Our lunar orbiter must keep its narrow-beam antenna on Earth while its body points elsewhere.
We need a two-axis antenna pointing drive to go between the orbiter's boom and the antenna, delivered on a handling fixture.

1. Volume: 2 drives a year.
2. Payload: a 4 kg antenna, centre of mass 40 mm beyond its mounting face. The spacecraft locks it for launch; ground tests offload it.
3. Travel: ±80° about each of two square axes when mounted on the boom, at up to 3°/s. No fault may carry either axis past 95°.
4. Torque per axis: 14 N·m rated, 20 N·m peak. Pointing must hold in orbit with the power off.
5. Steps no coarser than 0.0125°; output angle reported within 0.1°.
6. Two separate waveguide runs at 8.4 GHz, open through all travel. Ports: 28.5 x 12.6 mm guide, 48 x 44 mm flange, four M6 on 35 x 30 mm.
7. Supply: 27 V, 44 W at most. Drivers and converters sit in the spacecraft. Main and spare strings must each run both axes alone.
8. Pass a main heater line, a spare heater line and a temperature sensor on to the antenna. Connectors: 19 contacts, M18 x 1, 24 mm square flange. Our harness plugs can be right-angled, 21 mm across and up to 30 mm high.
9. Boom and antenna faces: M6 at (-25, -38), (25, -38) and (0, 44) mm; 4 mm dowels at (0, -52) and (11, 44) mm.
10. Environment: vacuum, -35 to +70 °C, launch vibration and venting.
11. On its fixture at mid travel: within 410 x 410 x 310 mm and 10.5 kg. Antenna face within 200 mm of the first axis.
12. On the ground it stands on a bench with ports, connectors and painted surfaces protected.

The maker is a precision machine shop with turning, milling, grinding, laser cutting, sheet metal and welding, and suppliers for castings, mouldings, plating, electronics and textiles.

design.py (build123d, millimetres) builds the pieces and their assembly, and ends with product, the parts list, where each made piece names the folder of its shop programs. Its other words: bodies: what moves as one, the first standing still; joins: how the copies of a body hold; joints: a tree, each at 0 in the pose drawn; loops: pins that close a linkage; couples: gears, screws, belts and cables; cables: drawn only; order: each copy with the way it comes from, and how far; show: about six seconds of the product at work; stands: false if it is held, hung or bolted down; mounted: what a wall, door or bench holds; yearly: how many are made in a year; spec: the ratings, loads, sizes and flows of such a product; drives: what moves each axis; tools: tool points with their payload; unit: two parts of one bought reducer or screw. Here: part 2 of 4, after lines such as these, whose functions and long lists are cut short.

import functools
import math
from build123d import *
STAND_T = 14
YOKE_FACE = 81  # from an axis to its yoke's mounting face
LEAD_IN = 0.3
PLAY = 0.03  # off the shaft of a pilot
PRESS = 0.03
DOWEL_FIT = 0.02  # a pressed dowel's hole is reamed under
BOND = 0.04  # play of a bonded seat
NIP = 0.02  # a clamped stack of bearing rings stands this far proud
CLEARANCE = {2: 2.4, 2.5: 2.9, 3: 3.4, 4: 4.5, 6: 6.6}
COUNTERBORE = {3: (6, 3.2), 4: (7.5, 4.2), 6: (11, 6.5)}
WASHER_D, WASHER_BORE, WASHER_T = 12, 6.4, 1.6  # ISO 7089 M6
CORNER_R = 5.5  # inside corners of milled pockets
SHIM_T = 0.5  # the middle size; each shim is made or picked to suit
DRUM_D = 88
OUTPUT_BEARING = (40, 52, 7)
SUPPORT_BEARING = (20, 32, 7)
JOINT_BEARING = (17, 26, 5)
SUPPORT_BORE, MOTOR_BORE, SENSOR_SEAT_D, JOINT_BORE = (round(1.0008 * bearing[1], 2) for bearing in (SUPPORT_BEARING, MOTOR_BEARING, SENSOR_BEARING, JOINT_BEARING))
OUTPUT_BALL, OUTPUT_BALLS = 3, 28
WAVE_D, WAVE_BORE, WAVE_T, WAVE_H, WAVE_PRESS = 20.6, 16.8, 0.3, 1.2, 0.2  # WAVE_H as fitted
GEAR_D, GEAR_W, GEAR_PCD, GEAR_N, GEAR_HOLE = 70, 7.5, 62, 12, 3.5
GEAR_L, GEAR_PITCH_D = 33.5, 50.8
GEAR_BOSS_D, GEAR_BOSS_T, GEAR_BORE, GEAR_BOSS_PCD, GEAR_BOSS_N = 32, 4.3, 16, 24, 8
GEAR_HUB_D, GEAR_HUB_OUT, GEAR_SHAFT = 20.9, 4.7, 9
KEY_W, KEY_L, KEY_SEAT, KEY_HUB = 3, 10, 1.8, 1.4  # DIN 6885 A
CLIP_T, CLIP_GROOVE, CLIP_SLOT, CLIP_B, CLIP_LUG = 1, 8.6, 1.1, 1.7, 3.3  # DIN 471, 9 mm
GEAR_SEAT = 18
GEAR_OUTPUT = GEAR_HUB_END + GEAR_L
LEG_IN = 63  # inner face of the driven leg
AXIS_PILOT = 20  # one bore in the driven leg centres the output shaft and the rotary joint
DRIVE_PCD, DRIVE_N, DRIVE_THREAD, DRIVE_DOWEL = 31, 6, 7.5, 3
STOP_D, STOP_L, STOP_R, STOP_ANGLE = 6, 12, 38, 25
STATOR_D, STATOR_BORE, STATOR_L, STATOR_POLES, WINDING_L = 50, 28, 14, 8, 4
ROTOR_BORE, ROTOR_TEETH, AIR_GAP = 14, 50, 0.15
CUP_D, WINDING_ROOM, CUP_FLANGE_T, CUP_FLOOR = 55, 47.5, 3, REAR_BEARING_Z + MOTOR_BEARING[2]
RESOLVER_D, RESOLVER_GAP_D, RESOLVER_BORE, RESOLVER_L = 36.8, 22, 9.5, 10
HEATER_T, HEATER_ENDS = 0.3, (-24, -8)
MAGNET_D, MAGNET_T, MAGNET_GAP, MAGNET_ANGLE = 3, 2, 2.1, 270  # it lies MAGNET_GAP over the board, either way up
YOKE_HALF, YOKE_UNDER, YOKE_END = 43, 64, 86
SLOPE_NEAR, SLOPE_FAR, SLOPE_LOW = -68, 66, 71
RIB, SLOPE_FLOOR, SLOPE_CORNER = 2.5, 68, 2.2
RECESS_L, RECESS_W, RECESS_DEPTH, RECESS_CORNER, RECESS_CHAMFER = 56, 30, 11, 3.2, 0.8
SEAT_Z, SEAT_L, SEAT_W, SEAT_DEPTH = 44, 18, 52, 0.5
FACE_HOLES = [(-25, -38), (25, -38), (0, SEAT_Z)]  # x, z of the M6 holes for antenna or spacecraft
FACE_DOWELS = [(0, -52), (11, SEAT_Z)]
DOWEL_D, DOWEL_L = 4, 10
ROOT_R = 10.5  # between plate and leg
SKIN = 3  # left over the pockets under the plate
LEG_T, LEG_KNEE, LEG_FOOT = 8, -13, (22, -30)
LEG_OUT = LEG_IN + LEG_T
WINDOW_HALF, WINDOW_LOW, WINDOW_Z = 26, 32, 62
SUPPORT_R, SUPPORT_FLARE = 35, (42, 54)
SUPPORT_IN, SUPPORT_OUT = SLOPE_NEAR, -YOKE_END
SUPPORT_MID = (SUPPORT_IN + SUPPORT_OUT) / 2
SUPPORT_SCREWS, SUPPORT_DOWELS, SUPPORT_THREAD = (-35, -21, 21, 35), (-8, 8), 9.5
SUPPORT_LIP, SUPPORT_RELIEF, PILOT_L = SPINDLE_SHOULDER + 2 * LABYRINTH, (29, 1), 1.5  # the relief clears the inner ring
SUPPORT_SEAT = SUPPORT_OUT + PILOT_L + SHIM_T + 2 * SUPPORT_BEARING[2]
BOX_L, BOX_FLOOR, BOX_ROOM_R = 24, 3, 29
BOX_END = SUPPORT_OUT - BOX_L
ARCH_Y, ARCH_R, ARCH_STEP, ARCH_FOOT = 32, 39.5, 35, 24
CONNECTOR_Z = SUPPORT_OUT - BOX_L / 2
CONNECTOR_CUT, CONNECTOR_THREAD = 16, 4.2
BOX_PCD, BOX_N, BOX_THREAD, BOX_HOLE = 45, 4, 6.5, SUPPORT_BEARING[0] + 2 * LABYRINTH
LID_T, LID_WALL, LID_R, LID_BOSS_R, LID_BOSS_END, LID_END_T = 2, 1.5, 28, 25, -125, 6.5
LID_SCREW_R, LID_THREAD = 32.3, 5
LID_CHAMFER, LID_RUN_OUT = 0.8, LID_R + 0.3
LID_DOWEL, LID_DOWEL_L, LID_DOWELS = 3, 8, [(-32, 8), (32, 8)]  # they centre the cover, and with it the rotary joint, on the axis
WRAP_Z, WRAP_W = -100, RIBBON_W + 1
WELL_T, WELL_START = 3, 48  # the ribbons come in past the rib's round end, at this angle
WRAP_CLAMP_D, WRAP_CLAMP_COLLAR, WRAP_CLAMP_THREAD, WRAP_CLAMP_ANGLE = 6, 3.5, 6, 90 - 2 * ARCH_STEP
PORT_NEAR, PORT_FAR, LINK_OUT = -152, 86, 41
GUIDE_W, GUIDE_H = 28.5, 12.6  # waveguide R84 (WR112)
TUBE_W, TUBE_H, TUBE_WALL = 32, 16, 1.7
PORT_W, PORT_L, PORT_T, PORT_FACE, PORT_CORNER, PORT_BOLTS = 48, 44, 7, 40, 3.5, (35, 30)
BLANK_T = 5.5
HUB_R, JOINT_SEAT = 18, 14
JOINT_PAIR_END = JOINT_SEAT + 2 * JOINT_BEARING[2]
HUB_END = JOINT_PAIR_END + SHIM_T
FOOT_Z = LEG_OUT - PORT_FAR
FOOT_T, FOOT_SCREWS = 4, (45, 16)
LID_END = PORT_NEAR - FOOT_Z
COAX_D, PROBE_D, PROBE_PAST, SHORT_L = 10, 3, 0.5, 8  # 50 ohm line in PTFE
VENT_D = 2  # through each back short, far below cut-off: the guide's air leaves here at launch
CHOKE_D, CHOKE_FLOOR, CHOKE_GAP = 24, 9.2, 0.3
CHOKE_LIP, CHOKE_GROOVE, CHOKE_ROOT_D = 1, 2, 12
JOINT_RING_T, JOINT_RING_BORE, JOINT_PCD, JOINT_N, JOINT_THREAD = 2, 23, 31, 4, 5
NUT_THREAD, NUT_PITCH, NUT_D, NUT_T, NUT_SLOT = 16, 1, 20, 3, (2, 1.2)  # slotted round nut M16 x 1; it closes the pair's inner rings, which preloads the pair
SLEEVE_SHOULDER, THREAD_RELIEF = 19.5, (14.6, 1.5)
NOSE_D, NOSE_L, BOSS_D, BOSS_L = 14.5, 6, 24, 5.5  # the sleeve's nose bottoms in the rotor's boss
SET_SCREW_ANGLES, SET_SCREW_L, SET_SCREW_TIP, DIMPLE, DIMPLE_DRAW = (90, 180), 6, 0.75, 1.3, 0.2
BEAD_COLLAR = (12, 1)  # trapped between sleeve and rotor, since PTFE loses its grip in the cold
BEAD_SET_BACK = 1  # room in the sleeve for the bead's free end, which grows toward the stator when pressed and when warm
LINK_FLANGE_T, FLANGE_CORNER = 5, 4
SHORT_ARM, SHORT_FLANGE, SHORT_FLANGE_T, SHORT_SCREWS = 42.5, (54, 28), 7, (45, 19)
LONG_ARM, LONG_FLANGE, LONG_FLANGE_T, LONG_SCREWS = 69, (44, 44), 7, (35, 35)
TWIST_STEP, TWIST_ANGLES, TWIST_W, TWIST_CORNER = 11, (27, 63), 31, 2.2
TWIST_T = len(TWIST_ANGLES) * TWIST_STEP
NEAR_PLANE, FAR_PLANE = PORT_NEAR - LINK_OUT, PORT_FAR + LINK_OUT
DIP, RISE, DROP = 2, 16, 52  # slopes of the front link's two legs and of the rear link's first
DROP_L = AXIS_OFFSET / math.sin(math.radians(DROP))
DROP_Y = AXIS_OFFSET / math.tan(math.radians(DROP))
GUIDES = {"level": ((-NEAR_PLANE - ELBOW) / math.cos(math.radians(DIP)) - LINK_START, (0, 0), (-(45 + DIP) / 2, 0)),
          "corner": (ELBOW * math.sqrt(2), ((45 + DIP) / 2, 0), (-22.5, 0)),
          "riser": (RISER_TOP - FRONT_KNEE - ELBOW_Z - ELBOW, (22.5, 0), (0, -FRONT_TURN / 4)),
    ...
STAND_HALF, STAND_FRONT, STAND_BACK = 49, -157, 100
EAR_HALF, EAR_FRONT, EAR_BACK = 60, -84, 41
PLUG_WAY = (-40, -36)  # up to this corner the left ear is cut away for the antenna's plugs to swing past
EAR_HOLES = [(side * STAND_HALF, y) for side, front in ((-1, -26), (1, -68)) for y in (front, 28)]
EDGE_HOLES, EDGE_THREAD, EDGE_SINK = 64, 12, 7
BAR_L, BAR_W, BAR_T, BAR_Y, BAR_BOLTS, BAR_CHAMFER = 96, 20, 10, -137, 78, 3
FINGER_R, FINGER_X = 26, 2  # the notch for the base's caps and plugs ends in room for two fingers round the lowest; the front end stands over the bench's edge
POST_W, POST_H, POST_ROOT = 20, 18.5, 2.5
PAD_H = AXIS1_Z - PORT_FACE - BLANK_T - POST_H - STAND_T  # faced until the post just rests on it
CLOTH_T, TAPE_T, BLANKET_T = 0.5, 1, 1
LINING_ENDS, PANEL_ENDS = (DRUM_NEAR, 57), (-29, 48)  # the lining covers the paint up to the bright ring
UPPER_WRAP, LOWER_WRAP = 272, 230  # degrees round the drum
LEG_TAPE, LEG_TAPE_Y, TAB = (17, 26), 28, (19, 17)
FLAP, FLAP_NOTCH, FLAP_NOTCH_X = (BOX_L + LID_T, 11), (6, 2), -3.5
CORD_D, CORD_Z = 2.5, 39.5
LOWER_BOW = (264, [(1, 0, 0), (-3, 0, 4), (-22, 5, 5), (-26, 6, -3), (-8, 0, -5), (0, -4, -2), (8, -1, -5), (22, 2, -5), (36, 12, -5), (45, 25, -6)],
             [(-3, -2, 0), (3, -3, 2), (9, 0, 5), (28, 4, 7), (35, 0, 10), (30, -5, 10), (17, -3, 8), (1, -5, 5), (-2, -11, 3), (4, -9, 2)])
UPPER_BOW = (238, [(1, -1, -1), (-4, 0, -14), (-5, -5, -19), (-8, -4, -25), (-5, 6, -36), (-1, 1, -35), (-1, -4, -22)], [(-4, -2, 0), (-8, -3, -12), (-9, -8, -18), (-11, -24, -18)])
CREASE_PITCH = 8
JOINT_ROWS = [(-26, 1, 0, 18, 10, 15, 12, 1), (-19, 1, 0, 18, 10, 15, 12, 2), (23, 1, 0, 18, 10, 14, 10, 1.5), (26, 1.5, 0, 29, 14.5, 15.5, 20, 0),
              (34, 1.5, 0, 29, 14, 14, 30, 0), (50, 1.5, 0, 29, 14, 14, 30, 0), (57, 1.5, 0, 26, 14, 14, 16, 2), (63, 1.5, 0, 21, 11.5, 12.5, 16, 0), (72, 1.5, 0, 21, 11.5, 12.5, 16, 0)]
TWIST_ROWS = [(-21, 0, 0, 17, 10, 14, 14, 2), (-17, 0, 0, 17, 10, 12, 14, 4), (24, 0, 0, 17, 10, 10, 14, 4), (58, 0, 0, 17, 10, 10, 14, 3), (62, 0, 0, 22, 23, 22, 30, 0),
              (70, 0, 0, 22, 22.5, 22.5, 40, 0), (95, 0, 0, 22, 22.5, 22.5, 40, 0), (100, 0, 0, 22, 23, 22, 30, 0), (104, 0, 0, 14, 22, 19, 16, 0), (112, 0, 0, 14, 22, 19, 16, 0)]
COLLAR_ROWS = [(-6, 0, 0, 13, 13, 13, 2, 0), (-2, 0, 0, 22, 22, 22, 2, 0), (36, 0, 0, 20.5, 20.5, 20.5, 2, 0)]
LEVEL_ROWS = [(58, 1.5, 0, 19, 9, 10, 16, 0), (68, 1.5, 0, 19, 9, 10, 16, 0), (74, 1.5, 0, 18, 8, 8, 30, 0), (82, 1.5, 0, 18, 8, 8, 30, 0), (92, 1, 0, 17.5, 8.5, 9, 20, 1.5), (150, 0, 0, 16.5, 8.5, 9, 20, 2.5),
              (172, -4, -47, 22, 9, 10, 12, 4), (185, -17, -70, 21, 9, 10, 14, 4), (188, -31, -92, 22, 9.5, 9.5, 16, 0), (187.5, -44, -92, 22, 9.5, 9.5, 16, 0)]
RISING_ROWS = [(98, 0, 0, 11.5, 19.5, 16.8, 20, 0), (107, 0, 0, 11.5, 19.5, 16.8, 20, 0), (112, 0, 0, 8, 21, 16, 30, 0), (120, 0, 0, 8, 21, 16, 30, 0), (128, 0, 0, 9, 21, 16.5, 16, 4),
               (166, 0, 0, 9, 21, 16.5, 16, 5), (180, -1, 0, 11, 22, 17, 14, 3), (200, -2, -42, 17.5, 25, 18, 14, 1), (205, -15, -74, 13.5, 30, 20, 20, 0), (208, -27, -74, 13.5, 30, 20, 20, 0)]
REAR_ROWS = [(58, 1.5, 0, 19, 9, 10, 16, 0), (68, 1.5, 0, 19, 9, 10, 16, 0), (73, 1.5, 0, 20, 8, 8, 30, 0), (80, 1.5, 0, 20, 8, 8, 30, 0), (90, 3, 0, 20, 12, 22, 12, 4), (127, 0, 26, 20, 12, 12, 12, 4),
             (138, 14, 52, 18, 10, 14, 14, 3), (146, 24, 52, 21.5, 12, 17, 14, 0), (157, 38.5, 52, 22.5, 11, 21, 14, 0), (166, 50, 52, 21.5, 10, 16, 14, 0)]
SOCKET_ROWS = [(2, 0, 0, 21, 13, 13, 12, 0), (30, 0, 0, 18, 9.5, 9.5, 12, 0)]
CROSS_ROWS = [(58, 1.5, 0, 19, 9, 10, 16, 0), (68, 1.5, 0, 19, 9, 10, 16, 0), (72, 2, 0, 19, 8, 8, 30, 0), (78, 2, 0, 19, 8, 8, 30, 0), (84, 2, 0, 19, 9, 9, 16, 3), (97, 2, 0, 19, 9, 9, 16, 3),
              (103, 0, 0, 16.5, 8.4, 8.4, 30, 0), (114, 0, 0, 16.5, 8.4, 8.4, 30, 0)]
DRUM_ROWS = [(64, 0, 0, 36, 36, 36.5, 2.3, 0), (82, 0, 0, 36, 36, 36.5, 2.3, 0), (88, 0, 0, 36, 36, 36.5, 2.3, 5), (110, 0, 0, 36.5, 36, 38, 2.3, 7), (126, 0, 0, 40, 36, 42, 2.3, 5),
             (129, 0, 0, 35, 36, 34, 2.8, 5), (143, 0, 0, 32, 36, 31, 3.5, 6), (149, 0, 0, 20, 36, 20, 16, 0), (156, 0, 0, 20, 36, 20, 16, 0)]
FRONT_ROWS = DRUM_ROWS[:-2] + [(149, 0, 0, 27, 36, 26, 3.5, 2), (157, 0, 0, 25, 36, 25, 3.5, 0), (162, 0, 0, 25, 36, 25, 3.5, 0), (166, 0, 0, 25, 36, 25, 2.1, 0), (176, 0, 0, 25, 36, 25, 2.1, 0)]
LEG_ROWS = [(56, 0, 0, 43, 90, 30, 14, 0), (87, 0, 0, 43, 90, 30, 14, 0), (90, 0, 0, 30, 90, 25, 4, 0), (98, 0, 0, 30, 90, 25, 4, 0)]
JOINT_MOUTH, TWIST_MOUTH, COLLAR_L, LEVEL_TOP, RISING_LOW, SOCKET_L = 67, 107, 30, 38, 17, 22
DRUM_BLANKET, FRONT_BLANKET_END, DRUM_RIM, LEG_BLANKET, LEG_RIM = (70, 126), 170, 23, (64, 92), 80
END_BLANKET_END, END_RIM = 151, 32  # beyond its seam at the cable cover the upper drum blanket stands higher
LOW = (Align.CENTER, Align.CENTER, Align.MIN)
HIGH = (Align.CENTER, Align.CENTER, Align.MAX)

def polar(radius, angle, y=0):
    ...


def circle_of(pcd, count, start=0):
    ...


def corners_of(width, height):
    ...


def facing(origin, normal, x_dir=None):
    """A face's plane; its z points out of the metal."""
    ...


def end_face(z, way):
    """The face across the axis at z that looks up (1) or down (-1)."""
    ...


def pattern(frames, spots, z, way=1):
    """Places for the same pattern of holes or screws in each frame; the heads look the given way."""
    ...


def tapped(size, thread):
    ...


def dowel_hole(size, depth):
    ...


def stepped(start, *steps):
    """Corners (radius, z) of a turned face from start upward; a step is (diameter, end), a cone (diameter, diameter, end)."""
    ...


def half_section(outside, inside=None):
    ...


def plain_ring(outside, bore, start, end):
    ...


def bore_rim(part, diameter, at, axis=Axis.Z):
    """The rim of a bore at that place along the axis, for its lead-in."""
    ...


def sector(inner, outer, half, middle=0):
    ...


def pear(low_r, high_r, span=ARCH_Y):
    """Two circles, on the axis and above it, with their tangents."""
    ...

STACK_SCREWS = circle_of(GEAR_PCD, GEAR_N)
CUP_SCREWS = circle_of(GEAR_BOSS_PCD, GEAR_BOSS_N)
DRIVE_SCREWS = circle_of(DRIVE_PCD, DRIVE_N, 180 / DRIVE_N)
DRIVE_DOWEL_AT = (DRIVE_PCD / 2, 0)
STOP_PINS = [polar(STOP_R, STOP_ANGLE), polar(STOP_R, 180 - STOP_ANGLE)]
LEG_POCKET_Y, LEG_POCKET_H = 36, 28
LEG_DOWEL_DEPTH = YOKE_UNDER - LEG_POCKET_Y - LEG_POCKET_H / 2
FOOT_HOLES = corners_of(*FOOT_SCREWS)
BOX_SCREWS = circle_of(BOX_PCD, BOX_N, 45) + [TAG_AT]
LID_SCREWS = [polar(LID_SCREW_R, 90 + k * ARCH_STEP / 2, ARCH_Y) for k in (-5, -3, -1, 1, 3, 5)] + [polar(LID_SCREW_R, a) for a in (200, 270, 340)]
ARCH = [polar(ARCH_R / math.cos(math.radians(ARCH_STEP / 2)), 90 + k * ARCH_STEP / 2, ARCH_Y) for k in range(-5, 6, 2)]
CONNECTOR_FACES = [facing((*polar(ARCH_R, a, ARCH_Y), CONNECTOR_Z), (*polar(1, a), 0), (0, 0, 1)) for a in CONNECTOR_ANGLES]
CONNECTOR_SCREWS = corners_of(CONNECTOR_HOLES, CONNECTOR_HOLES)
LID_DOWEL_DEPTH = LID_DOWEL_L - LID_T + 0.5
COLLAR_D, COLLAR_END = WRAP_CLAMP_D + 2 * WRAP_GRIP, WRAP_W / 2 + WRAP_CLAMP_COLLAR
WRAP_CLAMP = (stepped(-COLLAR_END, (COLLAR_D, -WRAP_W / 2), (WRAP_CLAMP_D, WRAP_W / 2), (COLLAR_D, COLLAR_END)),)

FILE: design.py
WRAP_CLAMP_FACE = facing((*polar(ARCH_R, WRAP_CLAMP_ANGLE, ARCH_Y), WRAP_Z), (*polar(1, WRAP_CLAMP_ANGLE), 0), (0, 0, 1))
WRAP_CLAMP_SCREWS = [(side * (WRAP_W + WRAP_CLAMP_COLLAR) / 2, 0) for side in (-1, 1)]
SIDE = Plane(origin=(0, 0, 0), x_dir=(0, 0, 1), z_dir=(-1, 0, 0))  # a sketch's x, y are the module's z, y


def on_plate(y):
    """A plane along the yoke's plate; a sketch's x, y are the module's x, z."""
    return Plane(origin=(0, y, 0), x_dir=(1, 0, 0), z_dir=(0, -1, 0))


def make_yoke():
    bay = (2 * YOKE_HALF - 4 * RIB) / 3
    with BuildPart() as yoke:
        with BuildSketch(SIDE) as side:
            Polygon((-YOKE_END, YOKE_UNDER), (LEG_IN, YOKE_UNDER), (LEG_IN, LEG_FOOT[1]), (YOKE_END, LEG_FOOT[1]), (YOKE_END, SLOPE_LOW), (SLOPE_FAR, YOKE_FACE), (SLOPE_NEAR, YOKE_FACE), (-YOKE_END, SLOPE_LOW), align=None)
            fillet(side.vertices().sort_by_distance((LEG_IN, YOKE_UNDER))[0], ROOT_R)
        extrude(amount=YOKE_HALF, both=True)
        with BuildSketch(Plane.XY.offset(LEG_IN)):  # the leg's lower corners
            Polygon(LEG_FOOT, (YOKE_HALF, LEG_FOOT[1]), (YOKE_HALF, LEG_KNEE), align=None)
            mirror(about=Plane.YZ)
        extrude(amount=YOKE_END, mode=Mode.SUBTRACT)
        with BuildSketch(Plane.XY.offset(LEG_OUT)):  # room for the rotary joint between the leg's ribs
            with Locations((0, YOKE_UNDER)):
                RectangleRounded(2 * (YOKE_HALF - RIB), 2 * YOKE_UNDER, CORNER_R, align=(Align.CENTER, Align.MAX))
        extrude(amount=YOKE_END, mode=Mode.SUBTRACT)
        with BuildSketch(on_plate(YOKE_FACE)):  # window for the port
            with Locations((0, WINDOW_Z)):
                RectangleRounded(2 * WINDOW_HALF, PORT_L, CORNER_R, align=(Align.CENTER, Align.MIN))
        extrude(amount=YOKE_FACE - WINDOW_LOW, mode=Mode.SUBTRACT)
        with BuildSketch(on_plate(YOKE_FACE)):  # bays between the ribs of the sloped ends
            with Locations((0, SUPPORT_MID)), GridLocations(bay + RIB, 0, 3, 1):
                RectangleRounded(bay, SUPPORT_IN - SUPPORT_OUT - 4, SLOPE_CORNER)
            with Locations((0, (SLOPE_FAR + YOKE_END) / 2)), GridLocations(YOKE_HALF + WINDOW_HALF, 0, 2, 1):
                RectangleRounded(YOKE_HALF - WINDOW_HALF - 2 * RIB, YOKE_END - SLOPE_FAR - 4, SLOPE_CORNER)
        extrude(amount=YOKE_FACE - SLOPE_FLOOR, mode=Mode.SUBTRACT)
        with BuildSketch(on_plate(YOKE_FACE)):
            RectangleRounded(RECESS_W, RECESS_L, RECESS_CORNER)
        extrude(amount=RECESS_DEPTH, mode=Mode.SUBTRACT)
        chamfer(yoke.edges(Select.LAST).group_by(Axis.Y)[-1], RECESS_CHAMFER)
        with BuildSketch(on_plate(YOKE_FACE)):
            with Locations((0, SEAT_Z)):
                RectangleRounded(SEAT_W, SEAT_L, RECESS_CORNER)
        extrude(amount=SEAT_DEPTH, mode=Mode.SUBTRACT)
        with BuildSketch(on_plate(YOKE_UNDER)):  # lightening pockets beside the recess
            with Locations((0, 10)), GridLocations(YOKE_HALF + RECESS_W / 2, 0, 2, 1):
                RectangleRounded(YOKE_HALF - RECESS_W / 2 - 2 * SKIN, 82, CORNER_R)
            with Locations((0, -54)), GridLocations(YOKE_HALF + 3, 0, 2, 1):
                RectangleRounded(YOKE_HALF - 3 - 2 * SKIN, 18, CORNER_R)
        extrude(amount=YOKE_UNDER + SKIN - YOKE_FACE, mode=Mode.SUBTRACT)
        with Locations(on_plate(YOKE_FACE)):
            with Locations(*FACE_HOLES):
                Cylinder(6 / 2, YOKE_FACE - YOKE_UNDER, align=LOW, mode=Mode.SUBTRACT)
            with Locations(*FACE_DOWELS):
                Cylinder((DOWEL_D + PLAY) / 2, YOKE_FACE - YOKE_UNDER, align=LOW, mode=Mode.SUBTRACT)
            with Locations(*[(x, SUPPORT_MID) for x in SUPPORT_SCREWS]):
                Hole(CLEARANCE[4] / 2)
            with Locations(*[(x, SUPPORT_MID) for x in SUPPORT_DOWELS]):
                Hole((DOWEL_D + PLAY) / 2)
        with Locations(end_face(LEG_OUT, 1)):
            Hole(AXIS_PILOT / 2, LEG_T)
            with Locations(*DRIVE_SCREWS):
                CounterBoreHole(CLEARANCE[4] / 2, COUNTERBORE[4][0] / 2, COUNTERBORE[4][1], LEG_T)
            with Locations(DRIVE_DOWEL_AT):
                Hole((DRIVE_DOWEL + PLAY) / 2, LEG_T)
            with Locations(*FOOT_HOLES):
                Hole(3 / 2, LEG_T)
            with Locations(*STOP_PINS):
                Hole((STOP_D - DOWEL_FIT) / 2, LEG_T)
        chamfer(bore_rim(yoke, AXIS_PILOT, LEG_OUT), LEAD_IN)
    return yoke.part


def make_support_leg():
    with BuildPart() as leg:
        with BuildSketch(Plane.XY.offset(SUPPORT_OUT)) as outline:
            with BuildLine():
                Polyline((SUPPORT_R, 0), (SUPPORT_R, SUPPORT_FLARE[0]), (YOKE_HALF, SUPPORT_FLARE[1]), (YOKE_HALF, YOKE_UNDER),
                         (-YOKE_HALF, YOKE_UNDER), (-YOKE_HALF, SUPPORT_FLARE[1]), (-SUPPORT_R, SUPPORT_FLARE[0]), (-SUPPORT_R, 0))
                ThreePointArc((-SUPPORT_R, 0), (0, -SUPPORT_R), (SUPPORT_R, 0))
            make_face()
            fillet([v for v in outline.vertices() if abs(v.Y - SUPPORT_FLARE[0]) < 1e-3], CORNER_R)
        extrude(amount=SUPPORT_IN - SUPPORT_OUT)
        with BuildSketch(Plane.XY.offset(SUPPORT_OUT)):  # lightening pocket, into which the dowels are driven to free the leg
            with Locations((0, LEG_POCKET_Y)):
                RectangleRounded(2 * (SUPPORT_R - SKIN), LEG_POCKET_H, CORNER_R)
        extrude(amount=SUPPORT_IN - SUPPORT_OUT - SKIN, mode=Mode.SUBTRACT)
        with Locations(end_face(SUPPORT_OUT, -1)):
            CounterBoreHole(SUPPORT_LIP / 2, SUPPORT_BORE / 2, SUPPORT_SEAT - SUPPORT_OUT)
            Hole(SUPPORT_RELIEF[0] / 2, SUPPORT_SEAT + SUPPORT_RELIEF[1] - SUPPORT_OUT)
        with Locations(*pattern([Location()], BOX_SCREWS, SUPPORT_OUT, -1)):
            add(tapped(3, BOX_THREAD), mode=Mode.SUBTRACT)
        chamfer(bore_rim(leg, SUPPORT_BORE, SUPPORT_OUT), LEAD_IN)
        with Locations(facing((0, YOKE_UNDER, SUPPORT_MID), (0, 1, 0))):
            with Locations(*[(x, 0) for x in SUPPORT_SCREWS]):
                add(tapped(4, SUPPORT_THREAD), mode=Mode.SUBTRACT)
            with Locations(*[(x, 0) for x in SUPPORT_DOWELS]):
                Hole((DOWEL_D - DOWEL_FIT) / 2, LEG_DOWEL_DEPTH)
    return leg.part


def make_support_shim():
    """Ground to the measured stack. Through it the box's pilot closes the gap between the support pair's outer rings, which preloads the pair, and nips them."""
    return plain_tube(SUPPORT_BEARING[1] - 0.3, SUPPORT_RELIEF[0], SHIM_T + NIP)


def box_outline():
    """Round below the axis, and above it an arch of five flats for connectors."""
    with BuildSketch(mode=Mode.PRIVATE) as outline:
        with BuildLine():
            Polyline((SUPPORT_R, 0), (SUPPORT_R, ARCH_FOOT), *ARCH, (-SUPPORT_R, ARCH_FOOT), (-SUPPORT_R, 0))
            ThreePointArc((-SUPPORT_R, 0), (0, -SUPPORT_R), (SUPPORT_R, 0))
        make_face()
        fillet([v for v in outline.vertices() if abs(v.Y - ARCH_FOOT) < 1e-3], CORNER_R)
    return outline.sketch


def make_connector_box():
    with BuildPart() as box:
        with BuildSketch(Plane.XY.offset(BOX_END)):
            add(box_outline())
        extrude(amount=BOX_L)
        with Locations((0, 0, SUPPORT_OUT)):  # pilot
            Cylinder((SUPPORT_BORE - PLAY) / 2, PILOT_L, align=LOW)
        with BuildSketch(Plane.XY.offset(BOX_END)) as room:
            add(pear(BOX_ROOM_R, BOX_ROOM_R))
            add(sector(BOX_ROOM_R, BOX_ROOM_R + WELL_T, (180 - WELL_START) / 2, (180 + WELL_START) / 2), mode=Mode.SUBTRACT)  # a rib closes the coil's round well
            with Locations(polar(BOX_ROOM_R + WELL_T / 2, WELL_START)):
                Circle(WELL_T / 2, mode=Mode.SUBTRACT)
            fillet(room.vertices().sort_by_distance((-BOX_ROOM_R, ARCH_Y / 2))[0], CORNER_R)
        extrude(amount=BOX_L - BOX_FLOOR, mode=Mode.SUBTRACT)
        with Locations((0, 0, SUPPORT_OUT + PILOT_L)):
            CounterBoreHole(BOX_HOLE / 2, SUPPORT_RELIEF[0] / 2, SUPPORT_RELIEF[1])
            with Locations(*BOX_SCREWS):
                Hole(CLEARANCE[3] / 2)
        with Locations(*pattern([Location()], LID_SCREWS, BOX_END, -1)):
            add(tapped(2.5, LID_THREAD), mode=Mode.SUBTRACT)
        with Locations(*pattern([Location()], LID_DOWELS, BOX_END, -1)):
            add(dowel_hole(LID_DOWEL, LID_DOWEL_DEPTH), mode=Mode.SUBTRACT)
        with Locations(WRAP_CLAMP_FACE), Locations(*WRAP_CLAMP_SCREWS):
            Hole(CLEARANCE[2] / 2, ARCH_R - BOX_ROOM_R + 1)
        with Locations(*CONNECTOR_FACES):
            Hole(CONNECTOR_CUT / 2, ARCH_R - BOX_ROOM_R + 2)
            with Locations(*CONNECTOR_SCREWS):
                add(tapped(2, CONNECTOR_THREAD), mode=Mode.SUBTRACT)
    return box.part


def make_wrap_clamp():
    """The wrap's outer anchor. Two screws draw it to the box's wall, and its waist squeezes the ribbons until the collars bear."""
    with BuildPart() as clamp:
        revolve(half_section(*WRAP_CLAMP), Axis.Z)
        with Locations(facing((COLLAR_D / 2, 0, 0), (1, 0, 0), (0, 0, 1))), Locations(*WRAP_CLAMP_SCREWS):
            add(tapped(2, WRAP_CLAMP_THREAD), mode=Mode.SUBTRACT)
    return clamp.part


def make_cable_cover():
    with BuildPart() as lid:
        with BuildSketch(Plane.XY.offset(BOX_END)) as boss:
            add(pear(LID_R, LID_BOSS_R))
        extrude(amount=LID_BOSS_END - BOX_END)
        chamfer(lid.edges().group_by(Axis.Z)[0], LID_CHAMFER)
        with Locations((0, 0, LID_BOSS_END)):  # the chamfer runs out short of the drum
            Cone(LID_RUN_OUT, LID_RUN_OUT + LID_WALL, LID_WALL, align=LOW)
        extrude(boss.sketch, LID_BOSS_END - BOX_END, mode=Mode.INTERSECT)
        with Locations((0, 0, LID_END)):
            Cylinder(LID_R, LID_BOSS_END - LID_END, align=LOW)
        with BuildSketch(Plane.XY.offset(BOX_END)):
            add(box_outline())
        extrude(amount=-LID_T)
        with BuildSketch(Plane.XY.offset(BOX_END)):
            add(pear(LID_R - LID_WALL, LID_BOSS_R - LID_WALL))
        extrude(amount=LID_BOSS_END + LID_WALL - BOX_END, mode=Mode.SUBTRACT)
        with Locations((0, 0, LID_END + LID_END_T)):  # room for the wrap's screws and slack
            Cylinder(LID_R - LID_WALL, BOX_L, align=LOW, mode=Mode.SUBTRACT)
        with Locations(end_face(LID_END, -1)):
            Hole(AXIS_PILOT / 2, LID_END_T)
            with Locations(*FOOT_HOLES):
                Hole(3 / 2, LID_END_T)
        chamfer(bore_rim(lid, AXIS_PILOT, LID_END), LEAD_IN)
        with Locations((0, 0, BOX_END)), Locations(*LID_SCREWS):
            Hole(CLEARANCE[2.5] / 2, LID_T)
        with Locations((0, 0, BOX_END)), Locations(*LID_DOWELS):
            Hole((LID_DOWEL + DOWEL_FIT) / 2, LID_T)
    return lid.part


# ================================================================ rotary joints and waveguide
BOSS_END = LINK_OUT - TUBE_H / 2 - BOSS_L
SLEEVE_START, SLEEVE_END = CHOKE_FLOOR + CHOKE_GAP, BOSS_END + NOSE_L
JOURNAL_END, THREAD_END = JOINT_PAIR_END - THREAD_RELIEF[1], JOINT_PAIR_END + NUT_T
COLLAR_Z = SLEEVE_END - BEAD_COLLAR[1]
LIP_D, GROOVE = CHOKE_D - 2 * CHOKE_GAP, (SLEEVE_START + CHOKE_LIP, SLEEVE_START + CHOKE_LIP + CHOKE_GROOVE)
JOINT_SLEEVE = (stepped(SLEEVE_START, (LIP_D, GROOVE[0]), (CHOKE_ROOT_D, GROOVE[1]), (LIP_D, GROOVE[1] + CHOKE_LIP), (SLEEVE_SHOULDER, JOINT_SEAT), (JOINT_BEARING[0] - 0.01, JOURNAL_END),
                        (THREAD_RELIEF[0], JOINT_PAIR_END), (NUT_THREAD, THREAD_END), (NUT_THREAD, NOSE_D - PLAY, THREAD_END + LEAD_IN), (NOSE_D - PLAY, SLEEVE_END)),
                stepped(SLEEVE_START, (COAX_D, COLLAR_Z), (BEAD_COLLAR[0] + 0.1, SLEEVE_END)))
JOINT_RING = plain_ring(2 * HUB_R, JOINT_RING_BORE, HUB_END, HUB_END + JOINT_RING_T)
BEAD_START = SLEEVE_START + BEAD_SET_BACK
BEAD = (stepped(BEAD_START, (COAX_D + 2 * PRESS, COLLAR_Z), (BEAD_COLLAR[0], SLEEVE_END)), stepped(BEAD_START, (PROBE_D - PRESS, SLEEVE_END)))
PROBE = (stepped(-PROBE_PAST, (PROBE_D, LINK_OUT + PROBE_PAST)),)
JOINT_SCREWS = circle_of(JOINT_PCD, JOINT_N, 45)
PORT_HOLES = corners_of(*PORT_BOLTS)
PORT = facing((0, PORT_FACE, 0), (0, 1, 0))
SET_SCREW_Z = -TUBE_H / 2 - BOSS_L / 2
SET_SCREW_FACES = [facing((*polar(BOSS_D / 2, a), SET_SCREW_Z), (*polar(1, a), 0), (0, 0, 1)) for a in SET_SCREW_ANGLES]
DIMPLE_FACES = [facing((*polar((NOSE_D - PLAY) / 2, a), LINK_OUT + SET_SCREW_Z - DIMPLE_DRAW), (*polar(1, a), 0), (0, 0, 1)) for a in SET_SCREW_ANGLES]
SET_SCREW_PROUD = (NOSE_D - PLAY - BOSS_D + SET_SCREW_TIP) / 2 - DIMPLE + DIMPLE_DRAW + SET_SCREW_L


def make_joint_stator():
    with BuildPart() as stator:
        with BuildSketch() as body:
            with Locations((0, -HUB_R)):
                Rectangle(2 * HUB_R, HUB_R + PORT_FACE, align=(Align.CENTER, Align.MIN))
            with Locations((0, PORT_FACE - PORT_T)):
                Rectangle(PORT_W, 1, align=(Align.CENTER, Align.MIN))
            fillet([v for v in body.vertices() if abs(abs(v.X) - HUB_R) < 1e-3 and abs(v.Y - PORT_FACE + PORT_T) < 1e-3], CORNER_R)
        extrude(amount=TUBE_H / 2, both=True)
        with BuildSketch(PORT):
            RectangleRounded(PORT_W, PORT_L, PORT_CORNER)
        extrude(amount=-PORT_T)
        Cylinder(HUB_R, HUB_END, align=LOW)
        Box(2 * HUB_R, 2 * HUB_R, -FOOT_Z, align=HIGH)
        with BuildSketch(Plane.XY.offset(FOOT_Z)):
            Circle(LID_R)
            Rectangle(2 * LID_R, 2 * HUB_R, mode=Mode.INTERSECT)
            with Locations(*FOOT_HOLES):
                Circle(CLEARANCE[3] / 2, mode=Mode.SUBTRACT)
        extrude(amount=FOOT_T)
        with Locations((0, 0, FOOT_Z)):
            Cylinder((AXIS_PILOT - PLAY) / 2, PILOT_L, align=HIGH)
        with BuildSketch(PORT):
            Rectangle(GUIDE_W, GUIDE_H)
        extrude(amount=-PORT_FACE - HUB_R, mode=Mode.SUBTRACT)
        with Locations(PORT), Locations(*PORT_HOLES):
            Hole(6 / 2, PORT_T)
        with Locations(end_face(HUB_END, 1)):
            CounterBoreHole(CHOKE_D / 2, JOINT_BORE / 2, HUB_END - JOINT_SEAT, HUB_END - CHOKE_FLOOR)
            Hole(COAX_D / 2, HUB_END)
            with Locations(*JOINT_SCREWS):
                add(tapped(2, JOINT_THREAD), mode=Mode.SUBTRACT)
        chamfer(bore_rim(stator, JOINT_BORE, HUB_END), LEAD_IN)
    return stator.part


def joint_rotor(arm, flange, thickness, screws):
    """The turning half: its guide runs along x, its boss takes the sleeve's nose."""
    mouth = facing((arm, 0, 0), (1, 0, 0))
    with BuildPart() as rotor:
        with BuildSketch() as body:
            with Locations((-HUB_R, 0)):
                Rectangle(HUB_R + arm, TUBE_W, align=(Align.MIN, Align.CENTER))
            with Locations((arm - thickness, 0)):
                Rectangle(1, flange[0], align=(Align.MIN, Align.CENTER))
            fillet([v for v in body.vertices() if abs(abs(v.Y) - TUBE_W / 2) < 1e-3 and abs(v.X - arm + thickness) < 1e-3], CORNER_R)
        extrude(amount=TUBE_H / 2, both=True)
        with BuildSketch(mouth):
            RectangleRounded(*flange, FLANGE_CORNER)
        extrude(amount=-thickness)
        Cylinder(BOSS_D / 2, TUBE_H / 2 + BOSS_L, align=HIGH)
        with BuildSketch(mouth):
            Rectangle(GUIDE_W, GUIDE_H)
        extrude(amount=-arm - HUB_R, mode=Mode.SUBTRACT)
        with Locations(mouth), Locations(*corners_of(*screws)):
            Hole(4 / 2, thickness)
        with Locations(end_face(BOSS_END - LINK_OUT, -1)):
            CounterBoreHole(COAX_D / 2, NOSE_D / 2, NOSE_L, LINK_OUT - BOSS_END)
        chamfer(bore_rim(rotor, NOSE_D, BOSS_END - LINK_OUT), LEAD_IN)
        with Locations(*SET_SCREW_FACES):
            Cylinder(3 / 2, BOSS_D / 2, align=HIGH, mode=Mode.SUBTRACT)
    return rotor.part


def make_joint_rotor():
    return joint_rotor(SHORT_ARM, SHORT_FLANGE, SHORT_FLANGE_T, SHORT_SCREWS)


def make_long_joint_rotor():
    return joint_rotor(LONG_ARM, LONG_FLANGE, LONG_FLANGE_T, LONG_SCREWS)


def make_joint_sleeve():
    with BuildPart() as sleeve:
        revolve(half_section(*JOINT_SLEEVE), Axis.Z)
        with Locations(*DIMPLE_FACES):
            Cone(0, 2 * DIMPLE, 2 * DIMPLE, mode=Mode.SUBTRACT)
    return sleeve.part


def make_joint_shim():
    """Ground to the measured stack, so that the joint ring nips the outer rings on their seat. That seat and the sleeve's shoulder set the choke's gap."""
    return plain_tube(JOINT_BEARING[1] - 0.3, JOINT_RING_BORE, SHIM_T + NIP)


def make_joint_ring():
    with BuildPart() as ring:
        revolve(half_section(*JOINT_RING), Axis.Z)
        with Locations((0, 0, HUB_END)), Locations(*JOINT_SCREWS):
            Hole(CLEARANCE[2] / 2)
    return ring.part


def make_bead():
    with BuildPart() as bead:
        revolve(half_section(*BEAD), Axis.Z)
    return bead.part


def make_probe():
    with BuildPart() as probe:
        revolve(half_section(*PROBE), Axis.Z)
    return probe.part


def make_back_short():
    """Slid to the best match, then bonded with silver epoxy."""
    with BuildPart() as short:
        with BuildSketch():
            RectangleRounded(GUIDE_W - BOND, GUIDE_H - BOND, 0.5)
        extrude(amount=SHORT_L)
        Hole(VENT_D / 2)
    return short.part


def link_flange(size, screws):
    with BuildPart() as flange:
        with BuildSketch():
            RectangleRounded(*size, FLANGE_CORNER)
            RectangleRounded(TUBE_W + 0.1, TUBE_H + 0.1, TUBE_WALL, mode=Mode.SUBTRACT)
            with Locations(*corners_of(*screws)):
                Circle(CLEARANCE[4] / 2, mode=Mode.SUBTRACT)
        extrude(amount=LINK_FLANGE_T)
    return flange.part


def make_link_flange():
    return link_flange(SHORT_FLANGE, SHORT_SCREWS)


def make_square_flange():
    return link_flange(LONG_FLANGE, LONG_SCREWS)


def link_shim(size, screws):
    """Takes up the scatter of a welded link, so that it strains neither rotary joint."""
    with BuildPart() as shim:
        with BuildSketch():
            RectangleRounded(*size, FLANGE_CORNER)
            Rectangle(GUIDE_W, GUIDE_H, mode=Mode.SUBTRACT)
            with Locations(*corners_of(*screws)):
                Circle(CLEARANCE[4] / 2, mode=Mode.SUBTRACT)
        extrude(amount=SHIM_T)
    return shim.part


def make_flange_shim():
    return link_shim(SHORT_FLANGE, SHORT_SCREWS)


def make_twist_shim():
    return link_shim(LONG_FLANGE, LONG_SCREWS)


def make_step_twist():
    """Its thickness is tuned and stays as it is: the link is fitted by the shim beside it."""
    with BuildPart() as twist:
        with BuildSketch():
            RectangleRounded(*LONG_FLANGE, FLANGE_CORNER)
            with Locations(*corners_of(*LONG_SCREWS)):
                Circle(CLEARANCE[4] / 2, mode=Mode.SUBTRACT)
        extrude(amount=TWIST_T)
        for k, angle in enumerate(TWIST_ANGLES):
            with BuildSketch(Plane.XY.offset(k * TWIST_STEP)):
                RectangleRounded(TWIST_W, GUIDE_H, TWIST_CORNER, rotation=angle)
            extrude(amount=TWIST_STEP, mode=Mode.SUBTRACT)
    return twist.part


def guide(name):
    """A mitred length of drawn waveguide along z, its wide side along x."""
    length, start, end = GUIDES[name]
    with BuildPart() as tube:
        with BuildSketch(Plane.XY.offset(-TUBE_W)):
            RectangleRounded(TUBE_W, TUBE_H, TUBE_WALL)
            Rectangle(TUBE_W - 2 * TUBE_WALL, TUBE_H - 2 * TUBE_WALL, mode=Mode.SUBTRACT)
        extrude(amount=length + 2 * TUBE_W)
        for z, (mitre, bevel), keep in ((0, start, Keep.TOP), (length, end, Keep.BOTTOM)):
            split(bisect_by=Plane(origin=(0, 0, z), z_dir=(-math.tan(math.radians(mitre)), -math.tan(math.radians(bevel)), 1)), keep=keep)
    return tube.part


def make_level_guide():
    return guide("level")


def make_corner_guide():
    return guide("corner")


def make_riser_guide():
    return guide("riser")


def make_front_knee_guide():
    return guide("front knee")


def make_rising_guide():
    return guide("rising")


def make_drop_guide():
    return guide("drop")


def make_return_guide():
    return guide("return")


def make_rear_knee_guide():
    return guide("rear knee")


def make_cross_guide():
    return guide("cross")


# ================================================================ ground equipment
def blank_outline():
    with BuildSketch(mode=Mode.PRIVATE) as outline:
        RectangleRounded(PORT_W, PORT_L, PORT_CORNER)
        with Locations(*PORT_HOLES):
            Circle(CLEARANCE[6] / 2, mode=Mode.SUBTRACT)
    return outline.sketch


def make_port_blank():
    with BuildPart() as blank:
        extrude(blank_outline(), BLANK_T)
    return blank.part


def make_steady_blank():
    with BuildPart() as blank:
        extrude(blank_outline(), BLANK_T)
        Box(POST_W, PORT_L, BLANK_T + POST_H, align=LOW)
        fillet([e for e in blank.edges().filter_by(Axis.Y).filter_by_position(Axis.Z, BLANK_T, BLANK_T) if abs(e.center().X) < POST_W / 2 + 1], POST_ROOT)
        with Locations((0, 0, BLANK_T)), Locations(*PORT_HOLES):  # spot faces for the washers
            Cylinder((WASHER_D + 0.5) / 2, POST_ROOT, align=LOW, mode=Mode.SUBTRACT)
    return blank.part


def make_steady_bar():
    with BuildPart() as bar:
        with BuildSketch() as outline:
            Rectangle(BAR_L, BAR_W)
            chamfer(outline.vertices(), BAR_CHAMFER)
            with GridLocations(BAR_BOLTS, 0, 2, 1):
                Circle(CLEARANCE[6] / 2, mode=Mode.SUBTRACT)
        extrude(amount=BAR_T)
        Box(POST_W, BAR_W, PAD_H, align=LOW)
    return bar.part


BAR_HOLES = [(side * BAR_BOLTS / 2, BAR_Y) for side in (-1, 1)]


def make_fixture_plate():
    with BuildPart() as plate:
        with BuildSketch() as outline:
            with Locations((0, (STAND_FRONT + STAND_BACK) / 2)):
                Rectangle(2 * STAND_HALF, STAND_BACK - STAND_FRONT)
            with Locations((0, (EAR_FRONT + EAR_BACK) / 2)):
                Rectangle(2 * EAR_HALF, EAR_BACK - EAR_FRONT)
            with Locations((FINGER_X, CONNECTOR_Z)):
                Circle(FINGER_R, mode=Mode.SUBTRACT)
            with Locations((FINGER_X, EAR_FRONT)):
                Rectangle(2 * EAR_HALF, EAR_FRONT - CONNECTOR_Z + FINGER_R, align=(Align.MAX, Align.MAX), mode=Mode.SUBTRACT)
            with Locations(PLUG_WAY):
                RectangleRounded(EAR_HALF, PLUG_WAY[1] - CONNECTOR_Z, RECESS_CORNER, align=(Align.MAX, Align.MAX), mode=Mode.SUBTRACT)
            fillet([v for v in outline.vertices() if abs(abs(v.X) - STAND_HALF) < 1e-3 and STAND_FRONT < v.Y < STAND_BACK], RECESS_CORNER)
            with Locations(*EAR_HOLES, *BAR_HOLES):
                Circle(6 / 2, mode=Mode.SUBTRACT)
            with Locations(*FACE_DOWELS):
                Circle((DOWEL_D - DOWEL_FIT) / 2, mode=Mode.SUBTRACT)
        extrude(amount=STAND_T)
        with Locations(*pattern([Location()], FACE_HOLES, 0, -1)):
            CounterBoreHole(CLEARANCE[6] / 2, COUNTERBORE[6][0] / 2, COUNTERBORE[6][1])
        with Locations(facing((0, STAND_FRONT, STAND_T / 2), (0, -1, 0))), GridLocations(EDGE_HOLES, 0, 2, 1):
            add(tapped(6, EDGE_THREAD), mode=Mode.SUBTRACT)
            Cone(0, EDGE_SINK / 2, EDGE_SINK / 2, align=HIGH, mode=Mode.SUBTRACT)
    return plate.part


# ================================================================ cloth covers and hook tape
def drum_cloth(layer, wrap, ends):
    """A cloth that lies round a drum, open toward the neck."""
    inner = DRUM_D / 2 + layer * CLOTH_T
    with BuildPart() as cloth:
        with BuildSketch(Plane.XY.offset(ends[0])):
            add(sector(inner, inner + CLOTH_T, wrap / 2, 90))
        extrude(amount=ends[1] - ends[0])
    return cloth.part


def make_upper_lining():
    return drum_cloth(0, UPPER_WRAP, LINING_ENDS)

def make_upper_panel():
    return drum_cloth(1, UPPER_WRAP, PANEL_ENDS)


def make_lower_lining():
    return drum_cloth(0, LOWER_WRAP, LINING_ENDS)


def make_lower_panel():
    return drum_cloth(1, LOWER_WRAP, PANEL_ENDS)


def tie_cord(wrap, bow):
    """It runs along both hems of a cloth and across the drum on each side of the neck, and is knotted there."""
    knot_angle, first_end, last_end = bow
    radius = (DRUM_D + CORD_D) / 2
    hem = wrap / 2 + math.degrees(CORD_D / 2 / radius)
    across = [90 + hem + (360 - 2 * hem) * k / 10 for k in range(11)]
    course = [(a, -CORD_Z) for a in across if a > knot_angle + 5] + [(a, CORD_Z) for a in across[::-1]] + [(a, -CORD_Z) for a in across if a < knot_angle - 5]
    knot = Vector(*polar(radius, knot_angle), -CORD_Z)
    with BuildPart() as cord:
        with BuildLine() as strand:
            FilletPolyline(*[knot + p for p in first_end[::-1]], *[Vector(*polar(radius, a), z) for a, z in course], *[knot + p for p in last_end], radius=0.7 * CORD_D)
        with BuildSketch(Plane(strand.wire() @ 0, z_dir=strand.wire() % 0)):
            Circle(CORD_D / 2)
        sweep(path=strand.wire())
    return cord.part


def make_lower_tie():
    return tie_cord(LOWER_WRAP, LOWER_BOW)


def make_upper_tie():
    return tie_cord(UPPER_WRAP, UPPER_BOW)


def make_edge_tape():
    with BuildPart() as tape:
        with BuildSketch():
            Polygon((-YOKE_END, YOKE_UNDER), (WINDOW_Z, YOKE_UNDER), (WINDOW_Z, YOKE_FACE - 1), (SLOPE_NEAR, YOKE_FACE - 1), (-YOKE_END, SLOPE_LOW - 1), align=None)
        extrude(amount=TAPE_T)
    return tape.part


def make_leg_tape():
    with BuildPart() as tape:
        Box(*LEG_TAPE, TAPE_T, align=LOW)
    return tape.part


def make_blanket_flap():
    """Sewn to the drum blanket's rim, it covers the box up to the first connector."""
    with BuildPart() as flap:
        with BuildSketch():
            Rectangle(*FLAP)
            with Locations((FLAP_NOTCH_X, FLAP[1] / 2)):
                SlotOverall(FLAP_NOTCH[0], 2 * FLAP_NOTCH[1], mode=Mode.SUBTRACT)
        extrude(amount=CLOTH_T)
    return flap.part


def make_loop_tab():
    with BuildPart() as tab:
        Box(*TAB, TAPE_T, align=LOW)
    return tab.part


# ================================================================ insulation blankets
def fold(*seed):
    """A number from 0 to 1 that spreads the creases unevenly."""
    return math.sin(sum(v * f for v, f in zip(seed, (12.9, 78.2, 37.7)))) * 437 % 1


def creased_rings(rows, trough):
    """Rings of 16 points round a blanket's inside, closer together where it is creased. A trough has straight sides below its middle."""
    square = [(1, 0), (1, 0.6), (1, 1), (0.5, 1), (0, 1), (-0.5, 1), (-1, 1), (-1, 0.6)]
    stations = [(rows[0], 0)]
    for a, b in zip(rows, rows[1:]):
        count = max(round(math.dist(a[:2], b[:2]) / CREASE_PITCH), 1) if a[7] and b[7] else 1
        stations += [([u + (v - u) * k / count for u, v in zip(a, b)], k < count and a[2] == b[2]) for k in range(1, count + 1)]
    rings = []
    for k, ((x, y, heading, half, below, above, full, crease), free) in enumerate(stations):
        along, across, ring = Vector(polar(1, heading)), Vector(polar(1, heading + 90)), []
        for j, (a, b) in enumerate(square + [(-a, -b) for a, b in square]):
            skirt = trough and b < 0
            size = 1 if skirt else (abs(a) ** full + abs(b) ** full) ** (1 / full)
            swell = sorted(fold(k, a, n + len(rows)) for n in range(5))  # it widens toward its rim, so that it comes off its form
            wide = half + crease * swell[round(2 - 2 * b) if trough else round(4 - 4 * abs(b))]
            high = (above if b > 0 else below) + crease * fold(j, k, len(rows))
            slip = free * (abs(a) < 1) * (fold(k, j, 1) - 0.5) * CREASE_PITCH * 0.7
            ring.append(Vector(x, y, high * b / size) + across * (wide * a / size) + along * slip)
        rings.append(ring)
    return rings


def creased(rows, grow=0, trough=False):
    """The room inside a blanket as a faceted solid, or with grow its outside."""
    rings = creased_rings(rows, trough)
    count, points, facets = len(rings[0]), sum(rings, []), []
    for k in range(len(rings) - 1):
        for j in range(count):
            a, b = k * count + j, k * count + (j + 1) % count
            facets += [(a, b, b + count), (a, b + count, a + count)] if fold(j, k) < 0.5 else [(a, b, a + count), (b, b + count, a + count)]
    facets += [tuple(range(count))[::-1], tuple(range(len(points) - count, len(points)))]
    normals = [[] for _ in points]
    for facet in facets:
        spots = [points[i] for i in facet]
        normal = sum(((p - spots[0]).cross(q - spots[0]) for p, q in zip(spots[1:], spots[2:])), Vector()).normalized()
        for i, before, after in zip(facet, spots[-1:] + spots, spots[1:] + spots[:1]):
            normals[i].append((normal, (before - points[i]).get_angle(after - points[i])))
    for i, around in enumerate(normals):
        way = sum((normal * angle for normal, angle in around), Vector())
        way = way.normalized() * grow * min(sum(angle for _, angle in around) / way.length, 1.3)  # a sharp fold is rounded
        points[i] += way if points[i].Z else Vector(way.X, way.Y)  # the seam stays in its plane
    hubs = [sum((points[i] for i in facet), Vector()) / count for facet in facets[-2:]]
    faces = [[points[i] for i in facet] for facet in facets[:-2]] + [[hub, points[i], points[j]] for hub, facet in zip(hubs, facets[-2:]) for i, j in zip(facet, facet[1:] + facet[:1])]
    return Solid(Shell([Face(Wire.make_polygon(face)) for face in faces]))


FAR = 400
COLLAR = Rot(0, 90, 0)
# rows, whether it is a trough, a branch (rows, place), and the corners of the box that it is trimmed to
BLANKETS = {"joint": (JOINT_ROWS, False, (COLLAR_ROWS, COLLAR), (-FAR, -FAR, -COLLAR_L), (JOINT_MOUTH, FAR, FAR)),
            "twist": (TWIST_ROWS, False, (COLLAR_ROWS, COLLAR), (-FAR, -FAR, -COLLAR_L), (TWIST_MOUTH, FAR, FAR)),
            "level": (LEVEL_ROWS, False, None, (JOINT_MOUTH - 3, -LEVEL_TOP, -FAR), (FAR, FAR, FAR)),
            "rising": (RISING_ROWS, False, None, (TWIST_MOUTH - 2, -RISING_LOW, -FAR), (FAR, FAR, FAR)),
            "rear": (REAR_ROWS, False, (SOCKET_ROWS, Pos(DROP_L, 0) * Rot(0, 0, DROP) * Pos(FAR_PLANE - DROP_Y, 0) * COLLAR), (JOINT_MOUTH - 3, -FAR, -SOCKET_L), (FAR, FAR, FAR)),
            "cross": (CROSS_ROWS, False, None, (JOINT_MOUTH - 3, -FAR, -FAR), (FAR_PLANE - SOCKET_L + 3, FAR, FAR)),
            "drum": (DRUM_ROWS, True, None, (DRUM_BLANKET[0], -FAR, -DRUM_RIM), (DRUM_BLANKET[1], FAR, FAR)),
            "end": (DRUM_ROWS, True, None, (DRUM_BLANKET[1], -FAR, -END_RIM), (END_BLANKET_END, FAR, FAR)),
            "front": (FRONT_ROWS, True, None, (DRUM_BLANKET[0], -FAR, -DRUM_RIM), (FRONT_BLANKET_END, FAR, FAR)),
            "leg": (LEG_ROWS, True, None, (LEG_BLANKET[0], -FAR, -LEG_RIM), (LEG_BLANKET[1], FAR, FAR))}


@functools.cache
def blanket_body(name, grow=0):
    rows, trough, branch, *_ = BLANKETS[name]
    body = creased(rows, grow, trough)
    return body + branch[1] * creased(branch[0], grow) if branch else body


def blanket(name, side=0):
    """side 1 or -1 gives the half on that side of the seam."""
    low, high = (Vector(corner) for corner in BLANKETS[name][3:])
    low.Z, high.Z = 0 if side > 0 else low.Z, 0 if side < 0 else high.Z
    outside, inside = blanket_body(name, BLANKET_T), blanket_body(name)
    with BuildPart() as wrap:
        with Locations((low + high) / 2):
            Box(*(high - low))
        add(outside, mode=Mode.INTERSECT)
        add(inside, mode=Mode.SUBTRACT)
    return wrap.part


def make_joint_blanket_outer():
    return blanket("joint", 1)


def make_joint_blanket_inner():
    return blanket("joint", -1)


def make_twist_blanket_outer():
    return blanket("twist", 1)


def make_twist_blanket_inner():
    return blanket("twist", -1)


def make_level_blanket_outer():
    return blanket("level", 1)


def make_level_blanket_inner():
    return blanket("level", -1)


def make_rising_blanket_outer():
    return blanket("rising", 1)


def make_rising_blanket_inner():
    return blanket("rising", -1)


def make_rear_blanket_outer():
    return blanket("rear", 1)


def make_rear_blanket_inner():
    return blanket("rear", -1)


def make_cross_blanket_outer():
    return blanket("cross", 1)


def make_cross_blanket_inner():
    return blanket("cross", -1)


def make_drum_blanket():
    return blanket("drum")


def make_end_blanket():
    return blanket("end")


def make_front_blanket():
    return blanket("front")


def make_leg_blanket():
    return blanket("leg")


# ================================================================ bought parts
def ring_of(outside, bore, start, end):
    with BuildPart() as ring:
        revolve(half_section(*plain_ring(outside, bore, start, end)), Axis.Z)
    return ring.part


def make_bearing_inner(bore, outside, width):
    return ring_of(bore + 0.32 * (outside - bore), bore, 0, width) if bore > 3 else plain_tube(bore + 0.32 * (outside - bore), bore, width)


def make_bearing_outer(bore, outside, width):
    return ring_of(outside, bore + 0.32 * (outside - bore) + 0.5, 0, width)


def plain_tube(outside, bore, length):
    with BuildPart() as tube:
        Cylinder(outside / 2, length, align=LOW)
        Hole(bore / 2)
    return tube.part


BALL_CIRCLE = (OUTPUT_BEARING[0] + OUTPUT_BEARING[1]) / 2


def thin_ring(outside, bore):
    with BuildPart() as ring:
        revolve(half_section(*plain_ring(outside, bore, 0, OUTPUT_BEARING[2])), Axis.Z)
        with Locations((0, 0, OUTPUT_BEARING[2] / 2)):
            Torus(BALL_CIRCLE / 2, 0.52 * OUTPUT_BALL, mode=Mode.SUBTRACT)
    return ring.part


def make_output_bearing_outer():
    """Angular contact: the full shoulder is at its back, z = 0, and the front one is cut away."""
    with BuildPart() as ring:
        add(thin_ring(OUTPUT_BEARING[1], BALL_CIRCLE + 0.6 * OUTPUT_BALL))
        with Locations((0, 0, OUTPUT_BEARING[2] / 2)):
            Cylinder(BALL_CIRCLE / 2 + 0.48 * OUTPUT_BALL, OUTPUT_BEARING[2], align=LOW, mode=Mode.SUBTRACT)
    return ring.part


def make_output_bearing_inner():
    return thin_ring(BALL_CIRCLE - 0.6 * OUTPUT_BALL, OUTPUT_BEARING[0])


def make_output_bearing_balls():
    with BuildPart() as balls:
        with BuildSketch(Plane.XZ):  # cage
            with Locations((BALL_CIRCLE / 2, OUTPUT_BEARING[2] / 2 + 0.2 * OUTPUT_BALL)):
                Rectangle(0.35 * OUTPUT_BALL, 0.8 * OUTPUT_BALL)
        revolve(axis=Axis.Z)
        with Locations((0, 0, OUTPUT_BEARING[2] / 2)), PolarLocations(BALL_CIRCLE / 2, OUTPUT_BALLS):
            Sphere(OUTPUT_BALL / 2)
    return balls.part


def make_circular_spline():
    with BuildPart() as ring:
        Cylinder(GEAR_D / 2, GEAR_W, align=LOW)
        chamfer(ring.edges().filter_by(GeomType.CIRCLE), 0.7)
        Hole(0.501 * GEAR_PITCH_D)  # the fine teeth are drawn as smooth faces
        with Locations(*STACK_SCREWS):
            Hole(GEAR_HOLE / 2)
    return ring.part


def make_flexspline():
    r, t, low = 0.4965 * GEAR_PITCH_D, 0.012 * GEAR_PITCH_D, GEAR_SEAT - GEAR_OUTPUT
    boss, bore, top = GEAR_BOSS_D / 2, GEAR_BORE / 2, low + GEAR_BOSS_T
    with BuildPart() as cup:
        with BuildSketch(Plane.XZ):
            Polygon((bore, low + LEAD_IN), (bore + LEAD_IN, low), (boss, low), (boss, low + t / 2), (r - 4 * t, low + t / 2), (r - t / 2, low + 4 * t), (r - t / 2, -t), (r, 0), (r, GEAR_W), (r - 1.5 * t, GEAR_W),
                    (r - 1.5 * t, low + 4.5 * t), (r - 4.5 * t, low + 1.5 * t), (boss, low + 1.5 * t), (boss, top), (bore + LEAD_IN, top), (bore, top - LEAD_IN), align=None)
        revolve(axis=Axis.Z)
        with Locations(*CUP_SCREWS):
            Hole(GEAR_HOLE / 2)
    return cup.part


def make_wave_generator():
    ball, race = 0.07 * GEAR_PITCH_D, 0.41 * GEAR_PITCH_D
    with BuildPart() as plug:
        revolve(half_section(stepped(0, (0.95 * GEAR_PITCH_D, GEAR_W - 0.3), (GEAR_HUB_D, GEAR_W + GEAR_HUB_OUT)), stepped(0, (GEAR_SHAFT, GEAR_W + GEAR_HUB_OUT))), Axis.Z)
        with BuildSketch(Plane.XY.offset(GEAR_W)):  # gap between the races of its thin bearing
            Circle(race + 0.4 * ball)
            Circle(race - 0.4 * ball, mode=Mode.SUBTRACT)
        extrude(amount=-GEAR_W / 2, mode=Mode.SUBTRACT)
        with Locations((0, 0, GEAR_W / 2)), PolarLocations(race, 23):
            Sphere(ball / 2)
        Box(KEY_W, GEAR_SHAFT / 2 + KEY_HUB, GEAR_L, align=(Align.CENTER, Align.MIN, Align.CENTER), mode=Mode.SUBTRACT)
    return plug.part


def make_motor_stator():
    with BuildPart() as stator:
        revolve(half_section(*plain_ring(STATOR_D, STATOR_BORE, 0, STATOR_L)), Axis.Z)
        with Locations((0, 0, STATOR_L / 2)), PolarLocations(STATOR_BORE / 2, STATOR_POLES, 180 / STATOR_POLES):
            Box(6, 2, STATOR_L, mode=Mode.SUBTRACT)
    return stator.part


def make_motor_winding():
    """The end turns of the eight coils on one face of the stack."""
    with BuildPart() as coils:
        with BuildSketch():
            Circle(STATOR_D / 2 - 2)
            Circle(STATOR_D / 2 - 4, mode=Mode.SUBTRACT)
            with PolarLocations((STATOR_D + STATOR_BORE) / 4 - 0.5, STATOR_POLES):
                RectangleRounded(6, 10, 2)
        extrude(amount=WINDING_L)
    return coils.part


def make_motor_rotor():
    with BuildPart() as rotor:
        revolve(half_section(*plain_ring(STATOR_BORE - 2 * AIR_GAP, ROTOR_BORE, 0, STATOR_L)), Axis.Z)
        with BuildSketch():
            with PolarLocations(STATOR_BORE / 2, ROTOR_TEETH):
                Rectangle(1.8, 0.9)
        extrude(amount=STATOR_L, mode=Mode.SUBTRACT)
    return rotor.part


def make_resolver_stator():
    return ring_of(RESOLVER_D, RESOLVER_GAP_D + 0.6, 0, RESOLVER_L)


def make_resolver_rotor():
    return ring_of(RESOLVER_GAP_D, RESOLVER_BORE, 0, RESOLVER_L)


def make_heater():
    with BuildPart() as film:
        extrude(sector(CUP_D / 2, CUP_D / 2 + HEATER_T, 170, 270), HEATER_ENDS[1] - HEATER_ENDS[0])
    return film.part


def make_wave_washer():
    wave = (WAVE_H + WAVE_PRESS - WAVE_T) / 2
    rims = [Edge.make_spline([(*polar(d / 2, a), wave + wave * math.cos(math.radians(3 * a))) for a in range(0, 360, 10)], periodic=True) for d in (WAVE_BORE, WAVE_D)]
    with BuildPart() as washer:
        extrude(Face.make_surface_from_curves(*rims), amount=WAVE_T, dir=(0, 0, 1))
    return washer.part


def make_circlip():
    inner = CLIP_GROOVE / 2
    with BuildPart() as clip:
        with BuildSketch():
            with Locations((0, 0.2 * CLIP_B)):
                Circle(inner + 0.8 * CLIP_B)
            with Locations((0, -0.6 * inner)):
                Rectangle(7, inner + CLIP_LUG, align=(Align.CENTER, Align.MAX))
            Circle(inner + CLIP_LUG, mode=Mode.INTERSECT)
            Circle(inner, mode=Mode.SUBTRACT)
            Rectangle(2, 2 * CLIP_GROOVE, align=(Align.CENTER, Align.MAX), mode=Mode.SUBTRACT)
            with Locations((0, -inner - CLIP_LUG / 2)), GridLocations(4.4, 0, 2, 1):
                Circle(0.6, mode=Mode.SUBTRACT)
        extrude(amount=CLIP_T)
    return clip.part


def make_key():
    with BuildPart() as key:
        with BuildSketch():
            SlotOverall(KEY_L, KEY_W)
        extrude(amount=KEY_W)
        chamfer(key.edges().filter_by(Plane.XY), 0.2)
    return key.part


def make_magnet():
    with BuildPart() as magnet:
        Cylinder(MAGNET_D / 2, MAGNET_T, align=LOW)
        chamfer(magnet.edges().filter_by(GeomType.CIRCLE), 0.2)
    return magnet.part


CONTACTS = [(0, 0), *circle_of(5.2, 6), *circle_of(10.4, 12)]
